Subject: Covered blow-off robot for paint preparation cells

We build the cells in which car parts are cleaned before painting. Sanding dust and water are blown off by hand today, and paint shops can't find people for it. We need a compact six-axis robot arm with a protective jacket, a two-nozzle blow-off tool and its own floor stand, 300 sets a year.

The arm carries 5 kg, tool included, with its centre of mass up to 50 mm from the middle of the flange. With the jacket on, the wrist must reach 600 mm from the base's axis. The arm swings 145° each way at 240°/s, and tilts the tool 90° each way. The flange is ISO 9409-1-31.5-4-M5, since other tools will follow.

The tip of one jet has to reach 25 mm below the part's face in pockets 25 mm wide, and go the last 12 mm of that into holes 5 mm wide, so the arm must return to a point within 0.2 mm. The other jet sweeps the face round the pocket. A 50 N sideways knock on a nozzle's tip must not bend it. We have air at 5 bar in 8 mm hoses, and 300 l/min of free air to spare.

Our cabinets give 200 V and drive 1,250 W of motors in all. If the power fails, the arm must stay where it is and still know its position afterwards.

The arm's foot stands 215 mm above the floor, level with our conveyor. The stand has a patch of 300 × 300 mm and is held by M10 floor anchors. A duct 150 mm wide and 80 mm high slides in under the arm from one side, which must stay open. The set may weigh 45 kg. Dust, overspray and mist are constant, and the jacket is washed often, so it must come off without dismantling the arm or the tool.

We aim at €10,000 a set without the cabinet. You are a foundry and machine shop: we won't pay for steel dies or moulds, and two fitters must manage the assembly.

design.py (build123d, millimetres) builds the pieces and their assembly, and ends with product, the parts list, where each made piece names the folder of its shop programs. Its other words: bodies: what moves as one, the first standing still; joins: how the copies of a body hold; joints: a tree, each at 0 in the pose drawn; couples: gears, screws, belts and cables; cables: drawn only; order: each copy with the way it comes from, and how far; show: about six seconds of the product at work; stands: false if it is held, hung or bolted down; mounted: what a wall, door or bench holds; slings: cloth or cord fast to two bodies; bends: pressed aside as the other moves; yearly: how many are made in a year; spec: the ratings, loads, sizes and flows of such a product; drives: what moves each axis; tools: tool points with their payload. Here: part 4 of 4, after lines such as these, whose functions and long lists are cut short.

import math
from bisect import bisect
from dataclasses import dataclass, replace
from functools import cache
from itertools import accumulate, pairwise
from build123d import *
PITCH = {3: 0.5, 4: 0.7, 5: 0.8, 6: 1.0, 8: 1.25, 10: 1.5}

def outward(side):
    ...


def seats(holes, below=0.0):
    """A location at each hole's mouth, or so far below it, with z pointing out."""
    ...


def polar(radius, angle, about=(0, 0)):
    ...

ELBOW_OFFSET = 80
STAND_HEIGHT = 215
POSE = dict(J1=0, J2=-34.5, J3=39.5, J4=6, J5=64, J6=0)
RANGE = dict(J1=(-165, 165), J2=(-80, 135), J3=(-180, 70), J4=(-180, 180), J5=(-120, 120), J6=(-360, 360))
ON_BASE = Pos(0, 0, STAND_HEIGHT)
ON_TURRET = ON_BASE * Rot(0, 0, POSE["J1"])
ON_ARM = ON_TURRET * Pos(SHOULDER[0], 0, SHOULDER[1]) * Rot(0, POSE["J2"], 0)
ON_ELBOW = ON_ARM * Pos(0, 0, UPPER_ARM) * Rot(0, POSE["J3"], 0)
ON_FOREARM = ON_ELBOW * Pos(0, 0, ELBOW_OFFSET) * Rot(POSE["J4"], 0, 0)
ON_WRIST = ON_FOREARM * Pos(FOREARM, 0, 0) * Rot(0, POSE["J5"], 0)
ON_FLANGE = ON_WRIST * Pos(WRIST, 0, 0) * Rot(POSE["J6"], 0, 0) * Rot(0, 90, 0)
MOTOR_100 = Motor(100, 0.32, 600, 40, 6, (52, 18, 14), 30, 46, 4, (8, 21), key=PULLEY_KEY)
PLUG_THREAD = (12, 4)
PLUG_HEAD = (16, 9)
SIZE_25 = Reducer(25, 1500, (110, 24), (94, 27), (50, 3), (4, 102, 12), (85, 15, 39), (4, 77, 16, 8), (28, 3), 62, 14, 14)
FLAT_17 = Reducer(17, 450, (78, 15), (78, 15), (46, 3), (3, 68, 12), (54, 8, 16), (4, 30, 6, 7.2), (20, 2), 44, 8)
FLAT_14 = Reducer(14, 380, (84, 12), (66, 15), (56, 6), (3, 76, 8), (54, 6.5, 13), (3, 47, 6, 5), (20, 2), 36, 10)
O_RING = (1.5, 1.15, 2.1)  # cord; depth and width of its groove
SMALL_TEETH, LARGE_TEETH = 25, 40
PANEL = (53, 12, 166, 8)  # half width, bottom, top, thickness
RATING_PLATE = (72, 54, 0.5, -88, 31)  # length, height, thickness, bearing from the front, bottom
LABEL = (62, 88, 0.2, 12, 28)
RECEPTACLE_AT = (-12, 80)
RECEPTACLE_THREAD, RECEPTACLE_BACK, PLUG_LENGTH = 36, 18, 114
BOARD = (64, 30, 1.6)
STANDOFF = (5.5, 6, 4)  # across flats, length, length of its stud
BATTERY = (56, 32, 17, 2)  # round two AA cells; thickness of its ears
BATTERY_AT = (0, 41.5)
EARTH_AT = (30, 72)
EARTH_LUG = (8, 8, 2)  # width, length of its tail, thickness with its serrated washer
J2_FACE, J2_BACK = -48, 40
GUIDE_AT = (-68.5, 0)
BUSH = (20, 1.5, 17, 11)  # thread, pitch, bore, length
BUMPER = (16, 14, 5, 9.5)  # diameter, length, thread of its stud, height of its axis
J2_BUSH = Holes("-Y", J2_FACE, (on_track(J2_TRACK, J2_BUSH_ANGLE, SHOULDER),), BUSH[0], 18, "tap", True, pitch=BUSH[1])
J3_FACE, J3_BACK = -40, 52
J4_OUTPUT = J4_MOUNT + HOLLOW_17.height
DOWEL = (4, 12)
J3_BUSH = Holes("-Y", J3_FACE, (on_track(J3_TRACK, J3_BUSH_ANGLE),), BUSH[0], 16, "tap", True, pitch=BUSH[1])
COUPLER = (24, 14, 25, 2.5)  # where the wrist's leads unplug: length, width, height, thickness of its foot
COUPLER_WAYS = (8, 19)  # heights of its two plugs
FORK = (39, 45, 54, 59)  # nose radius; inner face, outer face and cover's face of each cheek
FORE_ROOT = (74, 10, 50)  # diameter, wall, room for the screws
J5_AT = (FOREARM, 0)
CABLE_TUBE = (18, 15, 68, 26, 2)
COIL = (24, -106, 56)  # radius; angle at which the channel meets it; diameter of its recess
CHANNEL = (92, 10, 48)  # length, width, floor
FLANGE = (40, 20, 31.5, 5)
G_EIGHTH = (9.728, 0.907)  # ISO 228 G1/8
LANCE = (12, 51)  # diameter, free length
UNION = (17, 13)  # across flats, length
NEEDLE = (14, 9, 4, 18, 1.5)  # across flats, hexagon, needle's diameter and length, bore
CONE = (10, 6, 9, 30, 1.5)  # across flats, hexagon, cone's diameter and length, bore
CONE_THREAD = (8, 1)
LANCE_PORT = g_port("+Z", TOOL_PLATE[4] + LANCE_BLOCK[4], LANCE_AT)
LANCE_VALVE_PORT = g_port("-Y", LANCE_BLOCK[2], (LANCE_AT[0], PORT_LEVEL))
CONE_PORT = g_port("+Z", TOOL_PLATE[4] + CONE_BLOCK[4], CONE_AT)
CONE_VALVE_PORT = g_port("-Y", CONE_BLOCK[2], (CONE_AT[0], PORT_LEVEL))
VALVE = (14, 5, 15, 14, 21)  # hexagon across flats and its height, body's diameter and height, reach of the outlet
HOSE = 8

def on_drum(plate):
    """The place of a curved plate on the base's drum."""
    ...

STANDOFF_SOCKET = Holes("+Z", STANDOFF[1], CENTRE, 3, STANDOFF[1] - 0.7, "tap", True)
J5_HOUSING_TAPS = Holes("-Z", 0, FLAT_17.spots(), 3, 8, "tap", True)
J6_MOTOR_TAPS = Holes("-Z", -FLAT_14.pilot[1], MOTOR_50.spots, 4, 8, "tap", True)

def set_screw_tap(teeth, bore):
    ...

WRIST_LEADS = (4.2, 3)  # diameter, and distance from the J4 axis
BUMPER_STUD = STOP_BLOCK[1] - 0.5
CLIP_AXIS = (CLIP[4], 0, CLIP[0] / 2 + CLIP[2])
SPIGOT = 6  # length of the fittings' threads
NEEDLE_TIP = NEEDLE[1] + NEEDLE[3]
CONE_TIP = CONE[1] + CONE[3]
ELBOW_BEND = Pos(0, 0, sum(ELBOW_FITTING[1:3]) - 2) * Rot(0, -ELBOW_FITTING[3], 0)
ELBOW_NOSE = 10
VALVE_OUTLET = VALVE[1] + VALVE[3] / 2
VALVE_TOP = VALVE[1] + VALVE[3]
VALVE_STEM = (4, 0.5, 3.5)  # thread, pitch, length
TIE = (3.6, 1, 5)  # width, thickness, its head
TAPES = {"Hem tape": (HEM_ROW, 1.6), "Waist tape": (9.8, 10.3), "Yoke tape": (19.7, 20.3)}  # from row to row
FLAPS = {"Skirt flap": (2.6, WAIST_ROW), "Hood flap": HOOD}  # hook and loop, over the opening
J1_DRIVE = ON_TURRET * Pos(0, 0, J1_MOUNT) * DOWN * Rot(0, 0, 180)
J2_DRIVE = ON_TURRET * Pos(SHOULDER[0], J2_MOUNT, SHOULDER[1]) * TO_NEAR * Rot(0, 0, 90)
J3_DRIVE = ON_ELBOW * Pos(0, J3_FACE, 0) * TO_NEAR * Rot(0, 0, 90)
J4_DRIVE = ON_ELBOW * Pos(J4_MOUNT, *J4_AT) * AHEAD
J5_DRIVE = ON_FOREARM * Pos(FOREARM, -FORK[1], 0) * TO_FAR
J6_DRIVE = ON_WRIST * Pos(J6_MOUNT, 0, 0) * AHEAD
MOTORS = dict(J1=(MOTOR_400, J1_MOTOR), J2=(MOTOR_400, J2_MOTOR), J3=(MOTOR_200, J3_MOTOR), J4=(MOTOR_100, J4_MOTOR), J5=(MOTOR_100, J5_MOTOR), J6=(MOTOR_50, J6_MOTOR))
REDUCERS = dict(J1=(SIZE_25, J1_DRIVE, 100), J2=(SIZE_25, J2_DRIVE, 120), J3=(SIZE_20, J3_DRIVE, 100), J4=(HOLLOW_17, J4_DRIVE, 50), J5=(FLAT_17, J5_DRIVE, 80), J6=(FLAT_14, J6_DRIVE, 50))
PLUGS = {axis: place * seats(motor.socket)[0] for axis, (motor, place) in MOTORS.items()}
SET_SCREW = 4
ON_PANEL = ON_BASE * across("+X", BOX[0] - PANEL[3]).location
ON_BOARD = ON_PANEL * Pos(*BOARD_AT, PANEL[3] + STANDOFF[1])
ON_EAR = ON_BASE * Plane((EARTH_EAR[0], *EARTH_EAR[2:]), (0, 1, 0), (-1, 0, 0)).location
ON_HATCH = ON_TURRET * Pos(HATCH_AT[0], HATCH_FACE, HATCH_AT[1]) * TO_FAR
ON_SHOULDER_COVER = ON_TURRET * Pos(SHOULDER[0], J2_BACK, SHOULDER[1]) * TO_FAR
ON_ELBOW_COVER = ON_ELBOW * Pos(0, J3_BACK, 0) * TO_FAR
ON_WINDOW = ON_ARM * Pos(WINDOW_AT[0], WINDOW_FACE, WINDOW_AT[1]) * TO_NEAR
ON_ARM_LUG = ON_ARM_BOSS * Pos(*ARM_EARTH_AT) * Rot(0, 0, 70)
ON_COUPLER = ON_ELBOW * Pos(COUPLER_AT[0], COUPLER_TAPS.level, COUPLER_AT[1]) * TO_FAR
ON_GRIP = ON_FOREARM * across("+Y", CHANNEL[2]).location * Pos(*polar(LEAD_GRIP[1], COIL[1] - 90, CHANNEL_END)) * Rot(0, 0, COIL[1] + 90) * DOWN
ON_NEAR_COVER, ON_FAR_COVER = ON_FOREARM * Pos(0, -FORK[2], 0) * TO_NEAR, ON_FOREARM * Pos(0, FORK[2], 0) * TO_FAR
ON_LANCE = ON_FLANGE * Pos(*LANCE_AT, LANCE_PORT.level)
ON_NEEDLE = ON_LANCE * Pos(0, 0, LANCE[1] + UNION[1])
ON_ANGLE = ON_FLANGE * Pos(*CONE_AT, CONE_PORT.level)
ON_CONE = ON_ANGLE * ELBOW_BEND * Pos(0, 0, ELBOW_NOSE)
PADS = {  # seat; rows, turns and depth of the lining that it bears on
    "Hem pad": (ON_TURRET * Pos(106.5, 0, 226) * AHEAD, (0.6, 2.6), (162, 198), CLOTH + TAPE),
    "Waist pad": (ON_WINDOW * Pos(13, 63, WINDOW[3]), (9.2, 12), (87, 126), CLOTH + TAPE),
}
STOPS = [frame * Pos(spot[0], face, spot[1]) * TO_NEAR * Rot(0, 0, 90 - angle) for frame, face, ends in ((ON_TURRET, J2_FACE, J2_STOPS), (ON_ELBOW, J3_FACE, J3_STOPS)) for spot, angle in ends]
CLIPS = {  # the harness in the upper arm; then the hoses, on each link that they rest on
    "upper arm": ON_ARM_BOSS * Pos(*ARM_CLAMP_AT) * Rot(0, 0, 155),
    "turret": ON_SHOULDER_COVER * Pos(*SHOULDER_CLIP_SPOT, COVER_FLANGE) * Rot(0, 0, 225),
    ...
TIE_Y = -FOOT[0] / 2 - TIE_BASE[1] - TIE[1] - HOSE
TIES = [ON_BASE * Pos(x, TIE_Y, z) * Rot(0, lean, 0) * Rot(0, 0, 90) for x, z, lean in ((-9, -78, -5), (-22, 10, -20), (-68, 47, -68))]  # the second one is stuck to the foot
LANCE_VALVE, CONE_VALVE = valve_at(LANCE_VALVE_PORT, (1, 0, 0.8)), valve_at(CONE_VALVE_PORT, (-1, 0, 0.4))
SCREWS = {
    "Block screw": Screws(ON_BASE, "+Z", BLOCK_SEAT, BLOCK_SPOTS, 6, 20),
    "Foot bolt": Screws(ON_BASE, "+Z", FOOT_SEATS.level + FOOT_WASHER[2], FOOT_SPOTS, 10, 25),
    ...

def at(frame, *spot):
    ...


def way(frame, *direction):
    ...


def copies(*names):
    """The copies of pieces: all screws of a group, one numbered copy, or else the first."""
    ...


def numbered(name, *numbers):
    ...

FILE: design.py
def threads(*patterns):
    return [{"male": False, "d": holes.d, "pitch": holes.lead, "from": at(seat, 0, 0, 0), "to": at(seat, 0, 0, -holes.depth)} for holes in patterns for seat in seats(holes)]


def thread(male, size, start, end, frame=Pos()):
    return {"male": male, "d": size[0], "pitch": size[1], "from": at(frame, 0, 0, start), "to": at(frame, 0, 0, end)}


def made(name, material, finish, **more):
    return {name: {"folder": name.lower().replace(" ", "_"), "material": material, "finish": finish, **more}}


def bought(name, what, material, finish, grams, **more):
    return {name: {"bought": what, "material": material, "finish": finish, "grams": grams, **more}}


def drive_pieces(axis):
    (motor, _), (unit, _, ratio) = MOTORS[axis], REDUCERS[axis]
    servo = f"{axis} AC servo motor {motor.watts} W 200 V, {motor.torque} N m rated, 4500 rpm top speed, with shaft seal, 24 V holding brake {motor.torque} N m and 17 bit absolute encoder"
    gear = f"{axis} strain wave reducer size {unit.size}{', hat type' * (unit is SIZE_25)}, ratio {ratio}:1, with crossed roller bearing and lip seal"
    taps = {FLAT_17: [J5_HOUSING_TAPS], FLAT_14: [J6_MOTOR_TAPS]}.get(unit, [])
    return (bought(f"{axis} motor stator", servo, "steel", "black paint", round(0.5 * motor.grams))
            | bought(f"{axis} motor brake", servo, "steel", "zinc steel", round(0.22 * motor.grams), threads=threads(motor.socket))
            | bought(f"{axis} motor encoder", servo, "PBT-GF30", "red plastic", round(0.06 * motor.grams))
            | bought(f"{axis} motor rotor", servo, "steel", "steel", round(0.22 * motor.grams), threads=threads(motor.shaft_tap) if motor.end_screw else [])
            | bought(f"{axis} reducer housing", gear, "steel", "blackened steel", round(0.66 * unit.grams), threads=threads(*taps))
            | bought(f"{axis} reducer output", gear, "steel", "steel", round(0.22 * unit.grams), threads=threads(unit.output_taps))
            | bought(f"{axis} wave generator", gear, "steel", "steel", round(0.12 * unit.grams))
            | {f"{axis} O-ring": {"bought": f"ORING {unit.o_ring}x{O_RING[0]}", "material": "rubber NBR"}})

CAST, BAR, SHEET, STEEL, STAINLESS, NBR = "aluminium A356", "aluminium 6061-T6", "aluminium 5052-H32", "mild steel S235", "stainless steel 303", "rubber NBR"
WHITE, SLATE, CREAM = "#e4eaf2 paint", "#27364d paint", "#d9c8a0 paint"
PINK, NAVY = "#f4b6c6 fabric", "#0c1230 fabric"
PANELS = [f"{side} {part}" for part in ("skirt", "hood", "sleeve") for side in ("Near", "Far")]
G_SPIGOT = thread(True, G_EIGHTH, 0, -SPIGOT)
STEM, STEM_SEAT = thread(True, VALVE_STEM, 0, -VALVE_STEM[2]), thread(False, VALVE_STEM, VALVE_TOP, VALVE_TOP - VALVE_STEM[2] - 0.5)
LANCE_VALVE_NAME, CONE_VALVE_NAME = "preset flow control elbow G1/8 for 8 mm tube", "adjustable flow control elbow G1/8 for 8 mm tube"
GRUB = "Set screw, thread lock"
PIECES = (
    made("Stand plate", STEEL, CREAM) | made("Stand leg", STEEL, CREAM) | made("Stand beam", STEEL, CREAM) | made("Stand rail", STEEL, CREAM)
    | made("Locating block", STEEL, "blackened steel")
    | made("Base", CAST, SLATE) | made("Connector panel", BAR, SLATE) | made("Rating plate", SHEET, "aluminium") | made("Hatch cover", SHEET, WHITE) | made("Arm cover", SHEET, WHITE)
    | {name: piece for cover in ("Panel", "Hatch", "Shoulder", "Arm", "Elbow") for name, piece in made(f"{cover} gasket", "foam", "black rubber").items()}
    | made("Fork gasket", "foam", "#c8ccd2 rubber") | made("Stop block", "steel C45", "blackened steel")
    | made("Backup board", "FR4", "green")
    | made("Turret", CAST, WHITE) | made("Shoulder cover", CAST, WHITE) | made("Upper arm", CAST, WHITE) | made("Elbow housing", CAST, WHITE) | made("Elbow cover", CAST, WHITE)
    | made("Forearm", CAST, WHITE) | made("Far cheek", CAST, WHITE) | made("Wrist body", CAST, WHITE) | made("Fork cover", BAR, WHITE) | made("Gear case", BAR, WHITE)
    | made("Motor adapter", BAR, "aluminium") | made("Motor plate", STEEL, "zinc steel") | made("J4 pulley", BAR, "aluminium") | made("J5 pulley", BAR, "aluminium")
    | made("Guide tube", "acetal (POM)", "white plastic") | made("Cable tube", "acetal (POM)", "white plastic") | made("Tool flange", "steel C45", "blackened steel")
    | made("Tool plate", BAR, "aluminium")
    | made("Lance block", BAR, "aluminium", threads=threads(LANCE_PORT, LANCE_VALVE_PORT))
    | made("Cone block", BAR, "aluminium", threads=threads(CONE_PORT, CONE_VALVE_PORT))
    | made("Lance", STAINLESS, "stainless steel", threads=[G_SPIGOT, thread(True, G_EIGHTH, LANCE[1], LANCE[1] + SPIGOT)])
    | made("Needle nozzle", STAINLESS, "stainless steel", threads=[G_SPIGOT])
    | made("Cone nozzle", STAINLESS, "stainless steel", threads=[thread(True, CONE_THREAD, 0, -SPIGOT)])
    | bought("Warning label", "self-adhesive warning label 62 x 88", "PET", "white plastic", 1.5)
    | bought("J1 face seal", "axial face seal 164 x 172 x 5", NBR, "black rubber", 7)
    | bought("Receptacle", "circular jam-nut receptacle M36 with flat, 250 V, 20 poles of 13 A and 23 of 7.5 A, keyed, with panel O-ring and rear cable clamp", "aluminium", "zinc steel", 70,
             threads=[thread(True, (RECEPTACLE_THREAD, 1.5), 0, RECEPTACLE_BACK - 4), thread(True, (RECEPTACLE_THREAD + 2, 1.5), -4, -18)])
    | bought("Receptacle nut", "jam nut M36x1.5", "brass", "zinc steel", 20, threads=[thread(False, (RECEPTACLE_THREAD, 1.5), 0, 5)])
    | bought("Cable plug", "circular plug with coupling nut and cable clamp, 250 V, 20 poles of 13 A and 23 of 7.5 A, keyed", "aluminium", "#dcdcd2 paint", 130, threads=[thread(False, (RECEPTACLE_THREAD + 2, 1.5), -6, -18)])
    | bought("Battery", "encoder backup battery pack, 2 lithium cells ER14505 in parallel, 3.6 V 4.8 Ah, with protection, lead and keyed plug", "ABS", "black plastic", 48)
    | bought("Earth lug", "ring terminal M4 with serrated washer", "brass", "brass", 2)
    | bought("J1 stop", "urethane stop block 40 x 36 x 16, 95 Shore A, with two bonded steel sleeves for M10", "TPU", "black rubber", 40)
    | bought("Bumper", "urethane bumper 16 x 14, 95 Shore A, with M5 stud", "TPU", "#d9a520 plastic", 5, threads=[thread(True, (BUMPER[2], PITCH[BUMPER[2]]), 0, -BUMPER_STUD)])
    | bought("Cable bush", "threaded cable bush M20x1.5, bore 17, with rounded edges", "brass", "zinc steel", 9, threads=[thread(True, BUSH, 0, -BUSH[3])])
    | bought("Tube grommet", "split grommet for two 4.2 mm leads in a 15 mm bore", NBR, "black rubber", 1)
    | bought("Lead grip", "split rubber grip for a 4.2 mm lead in a 10 mm channel", NBR, "black rubber", 0.7)
    | bought("Wrist coupler", "panel coupler for two keyed 12-pole plugs, 250 V 5 A, with its plugs", "PA6", "black plastic", 12)
    | bought("Clip", "cushioned P-clip DIN 3016, 16 x 9", "stainless steel", "stainless steel", 4)
    | bought("Cable tie", "cable tie 3.6 wide", "PA6", "white plastic", 0.4) | bought("Tie mount", "cable tie 3.6 wide on a self-adhesive base", "PA6", "white plastic", 1.2)
    | bought("Hub plug", "sealing plug for a 10 mm hole", NBR, "black rubber", 1)
    | bought("Foot washer", "washer ISO 7092 10, 300 HV", "steel", "blackened steel", 2)
    | bought("Standoff", "hexagon spacer M3 x 6, male and female", "brass", "brass", 1, threads=[thread(True, (3, PITCH[3]), 0, -STANDOFF[2]), *threads(STANDOFF_SOCKET)])
    | bought("Sealing cap", "end cap VK 52 x 7", NBR, "black rubber", 12)
    | bought("Wrist bearing inner ring", "deep groove ball bearing 6806-2RS 30 x 42 x 7", "steel", "steel", 10)
    | bought("Wrist bearing outer ring", "deep groove ball bearing 6806-2RS 30 x 42 x 7", "steel", "steel", 16)
    | bought("Motor pulley", "flanged timing pulley HTD 3M, 25 teeth, bore 8 with 3 mm keyway", "aluminium", "aluminium", 7, threads=threads(set_screw_tap(SMALL_TEETH, MOTOR_100.shaft[0])))
    | bought("J4 belt", "toothed belt HTD 186-3M-6, 3 mm pitch", "rubber CR", "black rubber", 3)
    | bought("J5 belt", "toothed belt HTD 300-3M-6, 3 mm pitch", "rubber CR", "black rubber", 5)
    | bought("Motor plug", "keyed hybrid motor plug M12x1, 12 poles, 250 V 10 A peak", "PA6", "black plastic", 8, threads=[thread(True, (PLUG_THREAD[0], 1), 0, -PLUG_THREAD[1])])
    | bought("Lance union", "hexagon socket G1/8", "stainless steel", "stainless steel", 18, threads=[thread(False, G_EIGHTH, 0, UNION[1])])
    | bought("Angle fitting", "swivel nozzle holder G1/8 to M8x1", "stainless steel", "stainless steel", 45,
             threads=[G_SPIGOT, thread(False, CONE_THREAD, ELBOW_NOSE, ELBOW_NOSE - SPIGOT - 1, ELBOW_BEND)])
    | bought("Lance valve", LANCE_VALVE_NAME, "PBT", "white plastic", 9, threads=[G_SPIGOT, STEM_SEAT]) | bought("Valve cap", LANCE_VALVE_NAME, "PBT", "#6f9be0 plastic", 1, threads=[STEM])
    | bought("Cone valve", CONE_VALVE_NAME, "PBT", "white plastic", 9, threads=[G_SPIGOT, STEM_SEAT]) | bought("Valve knob", CONE_VALVE_NAME, "brass", "zinc steel", 6, threads=[STEM])
    | {"Dowel": {"bought": "ISO2338 {}x{}".format(*DOWEL)}, "Tool pin": {"bought": f"ISO2338 {FLANGE[3]}x10"},
       GRUB: {"bought": f"ISO4026 M3x{SET_SCREW}"}}
    # Class 12.9 in the joints, A2 on the covers. All joint screws go in with thread lock, named only on the shaft, stop and set screws
    | {name: {"bought": f"ISO4762 M{group.d}x{group.length}", "finish": "stainless steel" if "cover" in name else "blackened steel"} for name, group in SCREWS.items()}
    | {name: piece for axis in MOTORS for name, piece in drive_pieces(axis).items()}
    | {name: piece for panel in PANELS for name, piece in made(panel, "fabric", PINK).items()}
    | {name: piece for tape in TAPES for name, piece in bought(tape, "seam tape 1 thick, by the metre", "fabric", PINK, 4).items()}
    | {name: piece for pad in PADS for name, piece in bought(pad, "foam stand-off pad 20 round, self-adhesive back, hook face", "foam", "dark grey", 0.5).items()}
    | bought("Yoke tab", "self-adhesive hook and loop tape 20, by the metre", "fabric", NAVY, 1)
    | bought("Hem strap", "hook and loop tape 50, by the metre", "fabric", NAVY, 13) | bought("Elbow strap", "hook and loop tape 50, by the metre", "fabric", NAVY, 4)
    | bought("Skirt flap", "hook and loop closing tape 25, by the metre", "fabric", PINK, 6) | bought("Hood flap", "hook and loop closing tape 25, by the metre", "fabric", PINK, 12)
    | bought("Elastic cuff", "gathered elastic cuff band 35, by the metre", "fabric", NAVY, 12)
)


def motor_case(axis):
    return copies(f"{axis} motor stator", f"{axis} motor brake", f"{axis} motor encoder")


def motor_parts(axis):
    return motor_case(axis) + copies(f"{axis} motor rotor")


def reducer_parts(axis):
    return copies(f"{axis} reducer housing", f"{axis} reducer output", f"{axis} wave generator")


def drive_case(axis):
    """What stands still with the link that carries an axis' drive."""
    return motor_case(axis) + copies(f"Motor plug-{axis[1]}", f"{axis} motor screw", f"{axis} reducer housing", f"{axis} housing screw", f"{axis} O-ring")


def drive_output(axis):
    return copies(f"{axis} reducer output", f"{axis} output screw")


def stops(*numbers):
    return numbered("Stop block", *numbers) + numbered("Bumper", *numbers)


BODIES = {
    "base": copies("Base") + drive_output("J1"),
    "turret": copies("Turret", "Guide tube", "Cable bush-1", "Motor adapter-1", "Motor adapter-2", "Shoulder gasket", "Shoulder cover", "Shoulder cover screw", "Clip-2", "Shoulder clip screw",
                     "Hatch gasket", "Hatch cover", "Hatch cover screw", "J2 stop screw, thread lock") + stops(1, 2) + drive_case("J1") + drive_case("J2"),
    "upper arm": copies("Upper arm", "Hub plug-1", "Hub plug-2", "Arm gasket", "Arm cover", "Arm cover screw", "Clip-1", "Harness clip screw", "Earth lug-3", "Arm earth screw")
    + drive_output("J2") + drive_output("J3"),
    "elbow": copies("Elbow housing", "Elbow gasket", "Elbow cover", "Elbow cover screw", "Cable bush-2", "J3 stop screw, thread lock", "Gear case", "Case screw", "Dowel-1", "Dowel-2",
                    "Clip-3", "Elbow clip screw", "Wrist coupler", "Coupler screw", "Motor plate-1", "J4 plate screw", "J4 belt") + stops(3, 4) + drive_case("J3") + drive_case("J4"),
    "forearm": copies("Forearm", "Cable tube", "Tube grommet", "Sealing cap", "Far cheek", "Cheek screw", "Dowel-3", "Dowel-4", "Fork cover-1", "Fork cover-2", "Near cover screw", "Far cover screw",
                      "Fork gasket-1", "Fork gasket-2", "Lead grip", "Clip-4", "Cheek clip screw", "Wrist bearing inner ring", "Motor plate-2", "J5 plate screw", "J5 belt")
    + drive_output("J4") + drive_case("J5"),
    "wrist": copies("Wrist body", "Wrist bearing outer ring") + drive_output("J5") + drive_case("J6"),
    "flange": copies("J6 reducer output", "Hub plug-4", "Tool flange", "Flange screw", "Tool plate", "Tool pin", "Tool screw", "Lance block", "Cone block", "Nozzle block screw", "Lance", "Lance union",
                     "Needle nozzle", "Angle fitting", "Cone nozzle", "Lance valve", "Valve cap", "Cone valve", "Valve knob", "Clip-5", "Tool clip screw"),
    **{f"{axis} rotor": copies(f"{axis} motor rotor", f"{axis} wave generator", f"{axis} shaft screw, thread lock") for axis in ("J1", "J2", "J3", "J6")},
    "J4 rotor": copies("J4 motor rotor", "Motor pulley-1", f"{GRUB}-1"),
    "J5 rotor": copies("J5 motor rotor", "Motor pulley-2", f"{GRUB}-2"),
    "J4 input": copies("J4 wave generator", "J4 pulley", f"{GRUB}-3"),
    "J5 input": copies("J5 wave generator", "J5 pulley", f"{GRUB}-4"),
}
BODIES["turret"] += copies("Hem pad", "Hem tape", "Hem strap", "Skirt flap", *PANELS[:2])
BODIES["upper arm"] += copies("Waist pad", "Waist tape")
BODIES["elbow"] += copies("Yoke tab", "Yoke tape", "Elbow strap", "Hood flap", *PANELS[2:])
BODIES["forearm"] += copies("Elastic cuff")
LINKS = ["base", "turret", "upper arm", "elbow", "forearm", "wrist", "flange"]
AXES = dict(J1=way(ON_TURRET, 0, 0, 1), J2=way(ON_ARM, 0, 1, 0), J3=way(ON_ELBOW, 0, 1, 0), J4=way(ON_FOREARM, 1, 0, 0), J5=way(ON_WRIST, 0, 1, 0), J6=way(ON_FLANGE, 0, 0, 1))
CARRIER = dict(J1="turret", J2="turret", J3="elbow", J4="elbow", J5="forearm", J6="wrist")
RATIOS = {axis: ratio * (LARGE_TEETH / SMALL_TEETH if axis == "J4" else 1) for axis, (*_, ratio) in REDUCERS.items()}
EFFICIENCY, TOP_RPM = 0.7, 4500
PEAKS = dict(J1=204, J2=170, J3=107, J4=44, J5=29, J6=12)  # N m that each reducer bears, J5 and J6 as flat types; its motor gives more. J2's bears 217, but the controller caps it for the J1 bearing
RATED = {axis: round(EFFICIENCY * MOTORS[axis][0].torque * ratio, 1) for axis, ratio in RATIOS.items()}
RATED["J6"] = 3.7  # the flat size 14 unit's own rating; its motor gives more
BELTED = dict(J4=1, J5=2)

JOINTS, COUPLES = [], []
for k, (axis, (unit, place, ratio)) in enumerate(REDUCERS.items()):
    JOINTS.append({"name": axis, "type": "hinge", "on": LINKS[k], "moves": LINKS[k + 1], "at": at(place, 0, 0, unit.height - unit.output[1] / 2), "axis": AXES[axis],
                   "range": [limit - POSE[axis] for limit in RANGE[axis]]})
    fast = f"{axis} input" if axis in BELTED else f"{axis} rotor"
    JOINTS.append({"name": f"{axis} rotor", "type": "hinge", "on": CARRIER[axis], "moves": f"{axis} rotor", "at": at(MOTORS[axis][1], 0, 0, 0), "axis": AXES[axis]})
    COUPLES.append({"follows": fast, "drive": axis, "ratio": -ratio if CARRIER[axis] == LINKS[k] else ratio, "between": copies(f"{axis} wave generator", f"{axis} reducer output"), "unit": True})
    if axis in BELTED:
        JOINTS.append({"name": fast, "type": "hinge", "on": CARRIER[axis], "moves": fast, "at": at(place, 0, 0, 0), "axis": AXES[axis]})
        COUPLES.append({"follows": f"{axis} rotor", "drive": fast, "between": copies(f"Motor pulley-{BELTED[axis]}", f"{axis} pulley"), "belt": f"{axis} belt-1"})


def put(names, frame=None, direction=(0, 0, 1), travel=30):
    names = [names] if isinstance(names, str) else names
    step = {"put": names if names[0].startswith("@") else copies(*names)}
    return step | ({"from": way(frame, *direction), "travel": travel} if frame else {})


def drive_in(name):
    group = SCREWS[name]
    return put(name, group.frame, outward(group.side), group.length + 8)


def group(name, *steps):
    return {"group": name, "steps": list(steps)}


def plug_in(axis):
    return put(f"Motor plug-{axis[1]}", PLUGS[axis], travel=6)


def belt_on(axis):
    # The endless belt is slipped over its pulleys with the motor at the inner end of its slots, and tensioned by sliding the motor out
    return {"put": [f"{axis} belt-1"], "in_place": "wound"}


BACK = (0, 0, -1)


def cartridge(axis):
    # Motor flanges and reducer outputs go on with liquid gasket, and each reducer is filled with grease
    place = REDUCERS[axis][1]
    return group(f"{axis} cartridge", put(f"Motor adapter-{axis[1]}"), put(motor_parts(axis), place, BACK, 40), drive_in(f"{axis} motor screw"), plug_in(axis),
                 put(f"{axis} O-ring", place), put(reducer_parts(axis), place, travel=40), drive_in(f"{axis} shaft screw, thread lock"))


def belt_motor(axis):
    place, k = MOTORS[axis][1], BELTED[axis]
    return group(f"{axis} motor", put(f"Motor plate-{k}"), put(motor_parts(axis), place, BACK), drive_in(f"{axis} motor screw"), plug_in(axis),
                 put(f"Motor pulley-{k}", place), put(f"{GRUB}-{k}", place, (-1, 0, 0), 12))


def belt_reducer(axis):
    place = REDUCERS[axis][1]
    return group(f"{axis} reducer", put(reducer_parts(axis)), put(f"{axis} O-ring", place, BACK), put(f"{axis} pulley", place, BACK), put(f"{GRUB}-{BELTED[axis] + 2}", place, (-1, 0, 0), 12))


def stop_group(k):
    return group(f"stop {k}", put(f"Stop block-{k}"), put(f"Bumper-{k}", STOPS[k - 1], (1, 0, 0), 10))


def clip_on(link, screw):
    return put(f"Clip-{list(CLIPS).index(link) + 1}", CLIPS[link], travel=50), drive_in(screw)


ORDER = [
    *[group(f"side frame {k}", put(f"Stand leg-{k}"), put([f"Stand beam-{k}", f"Stand rail-{k}"], ON_BASE, (0, 1, 0))) for k in (1, 2)],
    put("Stand plate"), put("@side frame 1", ON_BASE, BACK), put("@side frame 2", ON_BASE, BACK),
    cartridge("J1"), cartridge("J2"), *[stop_group(k) for k in (1, 2, 3, 4)],
    group("turret", put("Turret"), put("@J1 cartridge", J1_DRIVE, travel=140), drive_in("J1 housing screw"), put("Guide tube", J1_DRIVE)),
    group("base", put("Base"), put("J1 face seal", ON_BASE), put("J1 stop", ON_BASE), drive_in("J1 stop screw, thread lock"), put("@turret", ON_BASE, travel=70), drive_in("J1 output screw"),
          put("Hub plug-3", ON_BASE, BACK, 130), put("Rating plate", on_drum(RATING_PLATE), (1, 0, 0)), put("Warning label", on_drum(LABEL), (1, 0, 0))),
    put("@base", ON_BASE, travel=40), put(numbered("Foot washer", 1, 2, 3, 4), ON_BASE, travel=10), drive_in("Foot bolt"), put("Locating block", ON_BASE), drive_in("Block screw"),
    put("@J2 cartridge", J2_DRIVE, travel=140), drive_in("J2 housing screw"), put("Cable bush-1", J2_DRIVE, travel=50),
    *[put(f"@stop {k}", J2_DRIVE, travel=50) for k in (1, 2)], drive_in("J2 stop screw, thread lock"),
    # The harness is laid from the base up as each link goes on: out of the J2 bush, through the upper arm's window and into the J3 bush, before each hub closes on its ring.
    put("Upper arm", J2_DRIVE, travel=60), drive_in("J2 output screw"),
    group("elbow", put("Elbow housing"), put(motor_parts("J3"), J3_DRIVE, BACK, 130), drive_in("J3 motor screw"), plug_in("J3"), put("J3 O-ring", J3_DRIVE), put(reducer_parts("J3"), J3_DRIVE, travel=40),
          drive_in("J3 housing screw"), drive_in("J3 shaft screw, thread lock"), put("Cable bush-2", J3_DRIVE, travel=50), *[put(f"@stop {k}", J3_DRIVE, travel=50) for k in (3, 4)],
          drive_in("J3 stop screw, thread lock"), put("Wrist coupler", ON_COUPLER, travel=90), drive_in("Coupler screw"), put(numbered("Dowel", 1, 2), J4_DRIVE)),
    put("@elbow", J3_DRIVE, BACK, 50), drive_in("J3 output screw"), put(numbered("Hub plug", 1, 2), J2_DRIVE),
    *clip_on("upper arm", "Harness clip screw"), put("Earth lug-3", ON_ARM_LUG, travel=50), drive_in("Arm earth screw"),
    put("Arm gasket", ON_WINDOW), put("Arm cover", ON_WINDOW), drive_in("Arm cover screw"),
    belt_motor("J4"), belt_reducer("J4"),
    group("gear case", put("Gear case"), put("@J4 reducer", J4_DRIVE), drive_in("J4 housing screw"), belt_on("J4"), put("@J4 motor", J4_DRIVE, BACK), drive_in("J4 plate screw")),
    put("@gear case", J4_DRIVE, travel=110), drive_in("Case screw"),
    put("Forearm", J4_DRIVE), drive_in("J4 output screw"), put("Cable tube", J4_DRIVE, travel=200), put("Tube grommet", J4_DRIVE, travel=110), put("Sealing cap", J4_DRIVE),
    belt_motor("J5"), belt_reducer("J5"),
    put("@J5 motor", J5_DRIVE, travel=120), put("@J5 reducer", J5_DRIVE), drive_in("J5 housing screw"), belt_on("J5"), drive_in("J5 plate screw"),
    put("Wrist body", J5_DRIVE), drive_in("J5 output screw"),
    group("J6 cartridge", put(reducer_parts("J6")), put("J6 O-ring", J6_DRIVE, BACK), put(motor_parts("J6"), J6_DRIVE, BACK), drive_in("J6 motor screw"), drive_in("J6 shaft screw, thread lock"),
          put("Hub plug-4", J6_DRIVE)),
    put("@J6 cartridge", J6_DRIVE, travel=90), drive_in("J6 housing screw"), plug_in("J6"),
    # The bearing is pressed by its outer ring, and the trunnion slides into it. The cheek goes on with liquid gasket
    put(["Wrist bearing inner ring", "Wrist bearing outer ring"], J5_DRIVE), put(numbered("Dowel", 3, 4), J5_DRIVE), put("Far cheek", J5_DRIVE), drive_in("Cheek screw"),
    put("Lead grip", ON_GRIP), *clip_on("forearm", "Cheek clip screw"),
    # The wrist's two leads are plugged into their motors and into the coupler before the covers close.
    put("Fork gasket-1", ON_NEAR_COVER), put("Fork cover-1", ON_NEAR_COVER), drive_in("Near cover screw"),
    put("Fork gasket-2", ON_FAR_COVER), put("Fork cover-2", ON_FAR_COVER), drive_in("Far cover screw"),
    put("Elbow gasket", ON_ELBOW_COVER), put("Elbow cover", ON_ELBOW_COVER), drive_in("Elbow cover screw"), *clip_on("elbow", "Elbow clip screw"),
    put("Shoulder gasket", ON_SHOULDER_COVER, travel=50), put("Shoulder cover", ON_SHOULDER_COVER, travel=50), drive_in("Shoulder cover screw"), *clip_on("turret", "Shoulder clip screw"),
    put("Hatch gasket", ON_HATCH), put("Hatch cover", ON_HATCH), drive_in("Hatch cover screw"), put("Earth lug-2", ON_EAR), drive_in("Base earth screw"),
    group("panel", put("Connector panel"), put(numbered("Standoff", 1, 2, 3, 4), ON_PANEL), put("Receptacle", ON_PANEL, BACK), put("Receptacle nut", ON_PANEL),
          put(["Backup board", "Battery", "Earth lug"], ON_PANEL), drive_in("Board screw"), drive_in("Battery screw"), drive_in("Panel earth screw"), put("Panel gasket", ON_PANEL)),
    put("@panel", ON_PANEL, BACK, 40), drive_in("Panel screw"), put("Cable plug", ON_PANEL, BACK),
    # The pin is pressed on the bench, with the flange's back on the anvil, so that the J6 bearing takes none of the force.
    group("tool flange", put("Tool flange"), put("Tool pin", ON_FLANGE)), put("@tool flange", ON_FLANGE), drive_in("Flange screw"),
    group("tool", put("Tool plate"), put(["Lance block", "Cone block"], ON_FLANGE), drive_in("Nozzle block screw"), *clip_on("flange", "Tool clip screw")),
    put("@tool", ON_FLANGE), drive_in("Tool screw"),
    # The air threads are made up with sealant, which also locks them
    put("Lance", ON_LANCE), put("Lance union", ON_LANCE), put("Needle nozzle", ON_LANCE), put("Angle fitting", ON_ANGLE), put("Cone nozzle", ON_CONE, travel=10),
    put(["Lance valve", "Valve cap"], LANCE_VALVE), put(["Cone valve", "Valve knob"], CONE_VALVE),
    put("Tie mount", TIES[1], (-1, 0, 0)), {"put": numbered("Cable tie", 1, 2), "in_place": "tied"},
    # Panels, tapes, cuff and straps are sewn together on a bench; the sleeve is pulled over the tool, and the rest is wrapped round the arm and closed down its back
    *[put(pad, place, travel=15) for pad, (place, *_) in PADS.items()], put("Yoke tab", ON_ELBOW),
    *[{"put": copies(tape), "in_place": "wound"} for tape in (*TAPES, "Elastic cuff")],
    *[put(panel, ON_BASE, (0, -1 if "Near" in panel else 1, 0), 160) for panel in PANELS],
    *[{"put": copies(band), "in_place": "wound"} for band in (*FLAPS, "Hem strap", "Elbow strap")],
]

JOINS = [
    *[[tube, "Stand plate-1", "weld"] for tube in numbered("Stand leg", 1, 2) + numbered("Stand beam", 1, 2)],  # MIG fillets
    *[[f"{tube}-{k}", f"Stand leg-{k}", "weld"] for tube in ("Stand beam", "Stand rail") for k in (1, 2)],
    ["Rating plate-1", "Base-1", "glue"], ["Warning label-1", "Base-1", "glue"], ["J1 face seal-1", "Base-1", "press"],
    *[[tube, link, how] for tube, link in (("Guide tube-1", "Turret-1"), ("Cable tube-1", "Forearm-1")) for how in ("press", "snap")],
    ["Tube grommet-1", "Cable tube-1", "press"], ["Lead grip-1", "Far cheek-1", "press"], ["Tie mount-1", "Base-1", "glue"],
    *[[f"Hub plug-{k}", f"{hub}-1", "press"] for k, hub in enumerate(("Upper arm", "Upper arm", "Base", "J6 reducer output"), 1)],
    # Dowels are m6 in H7, a light drive fit, drawn size on size
    ["Dowel-1", "Elbow housing-1", "press"], ["Dowel-2", "Elbow housing-1", "press"], ["Dowel-3", "Forearm-1", "press"], ["Dowel-4", "Forearm-1", "press"],
    ["Sealing cap-1", "Forearm-1", "press"], ["Tool pin-1", "Tool flange-1", "press"],
    ["Wrist bearing outer ring-1", "Wrist body-1", "press"],
    # Pads and tab are stuck to the links, but hold the cloth by hook and loop, so that the jacket comes off
    *[copies(pad, other) + ["glue"] for pad, others in zip(PADS, (("Turret", "Hem tape"), ("Arm cover", "Waist tape"))) for other in others],
    ["Yoke tab-1", "Gear case-1", "glue"], ["Elastic cuff-1", "Forearm-1", "press"],  # by its stretch alone
    *[copies(a, b) + ["sew"] for a, b in (
        *zip(PANELS[::2], PANELS[1::2]), *((panel, tape) for tape, panels in zip(TAPES, (PANELS[:2], PANELS[:4], PANELS[2:])) for panel in panels),
        ("Yoke tape", "Yoke tab"), ("Hem strap", "Far skirt"), ("Elbow strap", "Near sleeve"), ("Skirt flap", "Far skirt"), ("Hood flap", "Far hood"),
        ("Elastic cuff", "Near sleeve"), ("Elastic cuff", "Far sleeve"))],
]

ALL_SIX, SPREAD = 12, 2.5  # stations of the harness up to where the J2 lead leaves it, two after the J1 lead
FRAMES = dict(zip(LINKS, (ON_BASE, ON_TURRET, ON_ARM, ON_ELBOW, ON_FOREARM, ON_WRIST, ON_FLANGE)))


def station(body, spot, direction=None, frame=None):
    frame = frame or FRAMES[body]
    return body, Vector(at(frame, *spot)), Vector(way(frame, *direction)) if direction else None


def headings(stations):
    """The same stations, each with a direction: its own, or that of the arc through its neighbours."""
    out = []
    for k, (body, p, direction) in enumerate(stations):
        if not direction:
            before, after = p - stations[k - 1][1], stations[k + 1][1] - p
            direction = (before * (after.length / before.length) + after * (before.length / after.length)).normalized()
        out.append((body, p, direction))
    return out


def strand(stations, u, v, spread=0):
    """One lead of a bundle, at (u, v) from its middle; it is spread further in v while the J2 lead lies in the bundle."""
    side, out = Vector(0, 1, 0), []
    for k, (body, p, direction) in enumerate(headings(stations)):
        side = (side - direction * side.dot(direction)).normalized()
        out.append((body, p + side * u + direction.cross(side) * (v + spread * (k < ALL_SIX)), direction))
    return out


def cable(d, finish, stations):
    return {"d": d, "finish": finish, "through": [[body, [round(c, 2) for c in p], [round(c, 4) for c in direction]] for body, p, direction in headings(stations)]}


def plug_end(axis, direction):
    return station(CARRIER[axis], (0, 0, PLUG_HEAD[1] / 2), frame=PLUGS[axis])[:2] + (Vector(way(FRAMES[CARRIER[axis]], *direction)),)


def on_panel(spot, height, direction=None):
    return station("base", (*spot, height), direction, ON_PANEL)


def pole(u, v):
    return on_panel((RECEPTACLE_AT[0] + u, RECEPTACLE_AT[1] + v), RECEPTACLE_BACK, (0, 0, -1))


def outlet(valve):
    return station("flange", (VALVE[4], 0, VALVE_OUTLET), (-1, 0, 0), valve)


def in_clip(link, sense=1):
    return station(link, CLIP_AXIS, (0, sense, 0), CLIPS[link])


def in_tie(k):
    """The hoses lie straight and close through a tie."""
    return [station("base", (0, 0, side * TIE[0] / 2), (0, 0, 1), TIES[k]) for side in (-1, 1)]


def at_coupler(k, end):
    return station("elbow", (end * COUPLER[0] / 2, 0, COUPLER_WAYS[k]), (1, 0, 0), ON_COUPLER)


def into_j4(z):
    mouth = J4_OUTPUT + FORE_ROOT[1] - CABLE_TUBE[2]
    return [station("elbow", (mouth, 0, ELBOW_OFFSET + z), (1, 0, 0)), *[station("forearm", (J4_OUTPUT + FORE_ROOT[1] + x, 0, z), (1, 0, 0)) for x in (-6, 3)]]


def in_coil(turns):
    angle, pitch = COIL[1] + 360 * turns, WRIST_LEADS[0] + 0.1
    (x, z), (u, w) = polar(COIL[0], angle, J5_AT), polar(math.tau * COIL[0], angle + 90)
    return station("forearm", (x, CHANNEL[2] + GRIP_LEVEL - pitch * turns, z), (u, -pitch * (turns > 0), w))


J2_BUSH_AT, J3_BUSH_AT = J2_BUSH.spots[0], J3_BUSH.spots[0]
# In the base it lies in a rolling loop round the pedestal. In the upper arm it is greased, in a braided sleeve, with 210 from the clip to each bush.
HARNESS = [
    on_panel(RECEPTACLE_AT, RECEPTACLE_BACK, (0, 0, 1)), station("base", (-119, -3, 74)), station("base", (-73, -25, 31)), station("base", (-34, -59, 20)),
    station("base", (13, -70, 56)), station("base", (-26, -62, 103)), station("base", (-54, -37, 103)), station("turret", (*GUIDE_AT, 143), (0, 0, 1)),
    station("turret", (*GUIDE_AT, 191), (0, 0, 1)), station("turret", (-55, 17, 223)), station("turret", (-25, 36, 223)), station("turret", (13, 44, 214)),
    station("turret", (80, 23, 234)), station("turret", (99, -2, 277)), station("turret", (127, 2, 324)), station("turret", (123, 3, 363)),
    station("turret", (J2_BUSH_AT[0], J2_FACE + 14, J2_BUSH_AT[1]), (0, -1, 0)), station("turret", (J2_BUSH_AT[0], J2_FACE + 2, J2_BUSH_AT[1]), (0, -1, 0)),
    station("upper arm", (47, -79, 49)), station("upper arm", (8, -84, 61)), station("upper arm", (-30, -80, 72)), station("upper arm", (-34, -69, 115)), in_clip("upper arm", -1),
    station("upper arm", (13, -73, 176)), station("upper arm", (21, -72, 199)), station("upper arm", (-8, -60, 236)), station("upper arm", (-33, -68, 247)),
    station("upper arm", (-53, -66, 281)), station("elbow", (J3_BUSH_AT[0], J3_FACE - 1, J3_BUSH_AT[1]), (0, 1, 0)),
    station("elbow", (J3_BUSH_AT[0], J3_FACE + 14, J3_BUSH_AT[1]), (0, 1, 0)), station("elbow", (-47, 1, -14)), station("elbow", (-47, 0, 24), (0, 0, 1)),
]
POWER_LEAD, LIGHT_LEAD, EARTH_WIRE = 6.5, 6, 2.5
GRIP_LEVEL = (FORK[2] - CHANNEL[2] - 0.5) / 2
MOTOR_LEADS = [  # diameter, place in the bundle, stations that it shares with it, and its own way on
    (POWER_LEAD, (-6.5, 0), 10, [station("turret", (-21, 35, 235)), plug_end("J1", (0, 0, 1))]),
    (POWER_LEAD, (6.5, 0), 12, [station("turret", (50, 23, 263)), station("turret", (43, 6, 300)), station("turret", (39, 19, 325)), plug_end("J2", (0, 1, 0))]),
    (POWER_LEAD, (-3.15, -3.15, -SPREAD), 30, [station("elbow", (-46, -12, -34)), plug_end("J3", (0, 1, 0))]),
    (LIGHT_LEAD, (3.15, -3.15, -SPREAD), 32, [station("elbow", (-22, 18, 68)), plug_end("J4", (0, 0, 1))]),
    (LIGHT_LEAD, (-3.15, 3.15, SPREAD), 32, [station("elbow", (-30, -15, 54)), at_coupler(0, -1)]),
    (LIGHT_LEAD, (3.15, 3.15, SPREAD), 32, [station("elbow", (-34, -4, 57)), at_coupler(1, -1)]),
]
ARM_EARTH = strand(HARNESS, 0, 6.1, SPREAD)[:20] + [station("upper arm", (-12, -68, 90)), station("upper arm", (-EARTH_LUG[1] - 1, 0, EARTH_LUG[2] / 2), (1, 0, 0), ON_ARM_LUG)]
WRIST_WAYS = [  # to J5 and to J6
    [at_coupler(1, 1), *into_j4(WRIST_LEADS[1]), station("forearm", (164, 13, 18)), plug_end("J5", (1, 0, 0))],
    [at_coupler(0, 1), *into_j4(-WRIST_LEADS[1]), station("forearm", (156, 14, -3)), station("forearm", (161, 39, -1)), station("forearm", (180, 54, 9)),
     *[station("forearm", (x, 0, GRIP_LEVEL), (1, 0, 0), ON_GRIP) for x in (-46, 0)], *[in_coil(k / 4) for k in range(9)], station("forearm", (318, 52, -17)),
     station("forearm", (317, 52, 2)), station("forearm", (309, 46, 8)), plug_end("J6", (0, -1, 0))],
]
FLOOR = -STAND_HEIGHT
CABLE_DOWN = ((-354, 20, 44), (-353, 34, 11), (-315, 10, -57), (-213, -27, -63), (-125, -73, -99))
HOSE_UP = [station("base", (-4, TIE_Y, FLOOR + 4), (0, 0, 1)), *in_tie(0), *in_tie(1), *in_tie(2), station("base", (-130, -92, 64)),
           station("base", (-235, -62, 110)), station("base", (-268, -42, 165)), station("base", (-218, -32, 207))]
HOSE_COIL = [station("base", spot) for spot in ((-58, -122, 46), (-108, -124, 52), (-160, -122, 22), (-138, -126, -42), (-62, -130, -40), (-36, -124, 4))]
HOSE_WAY = [  # from clip to clip, with a free loop over J1, over J2 and J3, over J4 and behind the wrist
    station("base", (-166, -6, 210)), station("turret", (-124, 14, 206)), station("turret", (-98, 28, 232)), station("turret", (-82, 30, 282)), station("turret", (-40, 51, 331)),
    in_clip("turret"), station("upper arm", (65, 49, 75)), station("upper arm", (58, 19, 137)), station("upper arm", (6, 4, 128)), station("upper arm", (-54, 11, 119)),
    station("upper arm", (-68, 36, 185)), station("upper arm", (-4, 58, 203)), station("elbow", (63, 66, -48)), in_clip("elbow", -1), station("elbow", (49, 65, 78)),
    station("elbow", (117, 66, 118)), station("elbow", (136, 65, 59)), station("forearm", (143, 52, -44)), in_clip("forearm", -1), station("forearm", (243, 34, -47)),
    station("forearm", (271, 38, -49)), station("forearm", (301, 63, -45)), station("forearm", (316, 79, -2)), station("forearm", (288, 95, 21)),
    station("forearm", (255, 110, -2)), station("forearm", (270, 114, -49)), station("flange", (14, 85, 10)), in_clip("flange", -1),
]
CONE_HOSE, LANCE_HOSE = (strand(HOSE_UP + HOSE_WAY, side * HOSE / 2, 0) for side in (1, -1))
BATTERY_SOCKET, HARNESS_SOCKET = (-14, -6), (12, -6)  # on the board

# The controller, with its drivers and stop circuit, stands in a cabinet of its own; all rails come in through the receptacle.
#   200 V three-phase, one servo driver an axis: J1, J2 2.8 A (8.5 A peak), J3 1.6 A (4.8), J4, J5 0.9 A (2.7), J6 0.7 A (2.1); 0.5 mm2 cores to J1 to J3, 0.25 mm2 to J4 to J6.
#   24 V brakes, 0.3 A each, from the controller's six brake outputs; 5 V encoders, 0.15 A each, with an RS-485 pair to their driver.
#   3.6 V backup, 0.3 mA, from the battery through the backup board, whose socket has a pair for each encoder; the pairs enter the six leads at the receptacle's rear clamp.
#   The 13 A poles carry 18 phases and 2 earths; the others 6 brakes and their return, 5 V and its return, 6 RS-485 pairs, battery sense and screen.
#   Returns, 5 V and the motors' earths are spliced to their poles behind that clamp.
#   One screened hybrid lead of 12 ETFE cores a motor carries its phases, earth, brake, encoder and backup. From the coupler on, the J5 and J6 cores lie loose in a braid, to twist and coil.
#   The stop button opens the drivers' safe torque off inputs and drops the brakes. The cabinet has the mains breaker and a fuse for each rail.
#   Earth goes to panel, base and upper arm by wires of their own, and to the other links through the motors that are bolted to them.
CABLES = [
    *[cable(d, "black rubber", strand(HARNESS, *place)[:shared] + rest) for d, place, shared, rest in MOTOR_LEADS],
    *[cable(WRIST_LEADS[0], "black fabric", stations) for stations in WRIST_WAYS],
    cable(EARTH_WIRE, "#7fb800 plastic", ARM_EARTH),
    *[cable(1.5, finish, [on_panel((BATTERY_AT[0] - 22 + u, BATTERY_AT[1] + BATTERY[1] / 2), 20, (0, 1, 0)), on_panel((u - 32, 82), 26), on_panel((u - 24, 114), 36),
                          station("base", (BATTERY_SOCKET[0] + u, BATTERY_SOCKET[1], BOARD[2]), (0, 0, -1), ON_BOARD)])
      for finish, u in (("red plastic", -1), ("black plastic", 1))],
    cable(4, "grey plastic", [station("base", (*HARNESS_SOCKET, BOARD[2]), (0, 0, 1), ON_BOARD), on_panel((2, 110), 40), pole(0, 11)]),
    cable(3, "#7fb800 plastic", [on_panel((EARTH_AT[0] - EARTH_LUG[1], EARTH_AT[1]), PANEL[3] + EARTH_LUG[2], (0, 0, 1)),
                                 on_panel((EARTH_AT[0] - EARTH_LUG[1], EARTH_AT[1]), RECEPTACLE_BACK, (0, 0, 1)), on_panel((10, 73.5), 30, (-1, 0.12, 0)), pole(10, -5)]),
    cable(3, "#7fb800 plastic", [station("base", (-EARTH_LUG[1] - 2, 0, 0), (0, 0, -1), ON_EAR), on_panel((23, 103), 56, (0, 0, 1)), on_panel((11, 95), 71), on_panel((-1, 87), 56, (0, 0, -1)),
                                 pole(10, 5)]),
    # to the controller
    cable(14, "black rubber", [on_panel(RECEPTACLE_AT, -PLUG_LENGTH, (0, 0, -1)), *[station("base", spot) for spot in CABLE_DOWN],
                               station("base", (-110, -72, -145), (0, 0, -1)), station("base", (-172, -60, FLOOR + 7), (-1, 0.2, 0))]),
    # air: one hose to each nozzle, from the floor and on under the jacket
    cable(HOSE, "black rubber", CONE_HOSE + [station("flange", (-13, -10, 20)), station("flange", (-13, -35, 32)), outlet(CONE_VALVE)]),
    cable(HOSE, "black rubber", LANCE_HOSE[:5] + HOSE_COIL + LANCE_HOSE[5:] + [station("flange", (17, -2, 44)), station("flange", (13, -9, 47)), outlet(LANCE_VALVE)]),
]

product = {
    "name": "Six-axis industrial robot arm with protective jacket and blow-off tool",
    "yearly": 300,
    "pieces": PIECES,
    "bodies": BODIES,
    "joins": JOINS,
    "joints": JOINTS,
    "couples": COUPLES,
    "drives": [{"joint": axis, "by": copies(f"{axis} motor stator", f"{axis} motor rotor"), "rated": RATED[axis], "peak": PEAKS[axis],
                "speed": 6 * TOP_RPM / ratio, "brake": True} for axis, ratio in RATIOS.items()],
    "tools": [{"on": "Tool flange-1", "at": at(ON_FLANGE, 0, 0, 0), "payload_kg": 5}],
    "slings": [[f"{panel}-1", *LINKS[k // 2 + 1:k // 2 + 3]] for k, panel in enumerate(PANELS)],
    "bends": [copies(*pair) for pair in (
        ("Hem tape", "Upper arm"), ("Waist tape", "Elbow housing"), ("Waist tape", "Elbow cover"), ("Near sleeve", "Upper arm"),
        ("Near sleeve", "J6 reducer housing"), ("Far sleeve", "J6 reducer housing"), ("Waist tape", "Turret"), ("Yoke tape", "Upper arm"))],
    "cables": CABLES,
    "order": ORDER,
    "show": [
        {"move": {"J1": -85, "J2": 22, "J3": -12, "J4": -6, "J5": -6}, "seconds": 1.4},
        {"move": {"J1": 0, "J2": 26, "J3": -14, "J4": 14, "J5": -20, "J6": 45}, "seconds": 1.2},
        {"move": {"J1": 85, "J2": 22, "J3": -12, "J4": -22, "J5": -6, "J6": 60}, "seconds": 1.2},
        {"move": {"J1": 20, "J2": 8, "J3": -16, "J4": 0, "J5": -55, "J6": -60}, "seconds": 1.3},
        {"move": {"J1": 0, "J2": 0, "J3": 0, "J4": 0, "J5": 0, "J6": 0}, "seconds": 1.2},
    ],
    "stands": False,
    "mounted": numbered("Stand rail", 1, 2),  # each by two M10 anchors in the floor
    # The mass is an estimate: arm 27 kg, jacket 0.5, tool 0.7 and stand 12.
    "spec": {
        "grams": 40200, "watts": sum(motor.watts for motor, _ in MOTORS.values()), "volts": 200, "mates": [["Tool flange-1", "PCD 31.5"]],
        # The two valves on the tool only throttle; solenoid valves in the cell switch the air
        "flows": [{"of": "air", "bar": 5, "in": at(valve, VALVE[4] - 1, 0, VALVE_OUTLET), "out": at(nozzle_seat, 0, 0, tip - 1), "bore": bore}
                  for valve, nozzle_seat, tip, bore in ((LANCE_VALVE, ON_NEEDLE, NEEDLE_TIP, NEEDLE[4]), (CONE_VALVE, ON_CONE, CONE_TIP, CONE[4]))],
    },
}
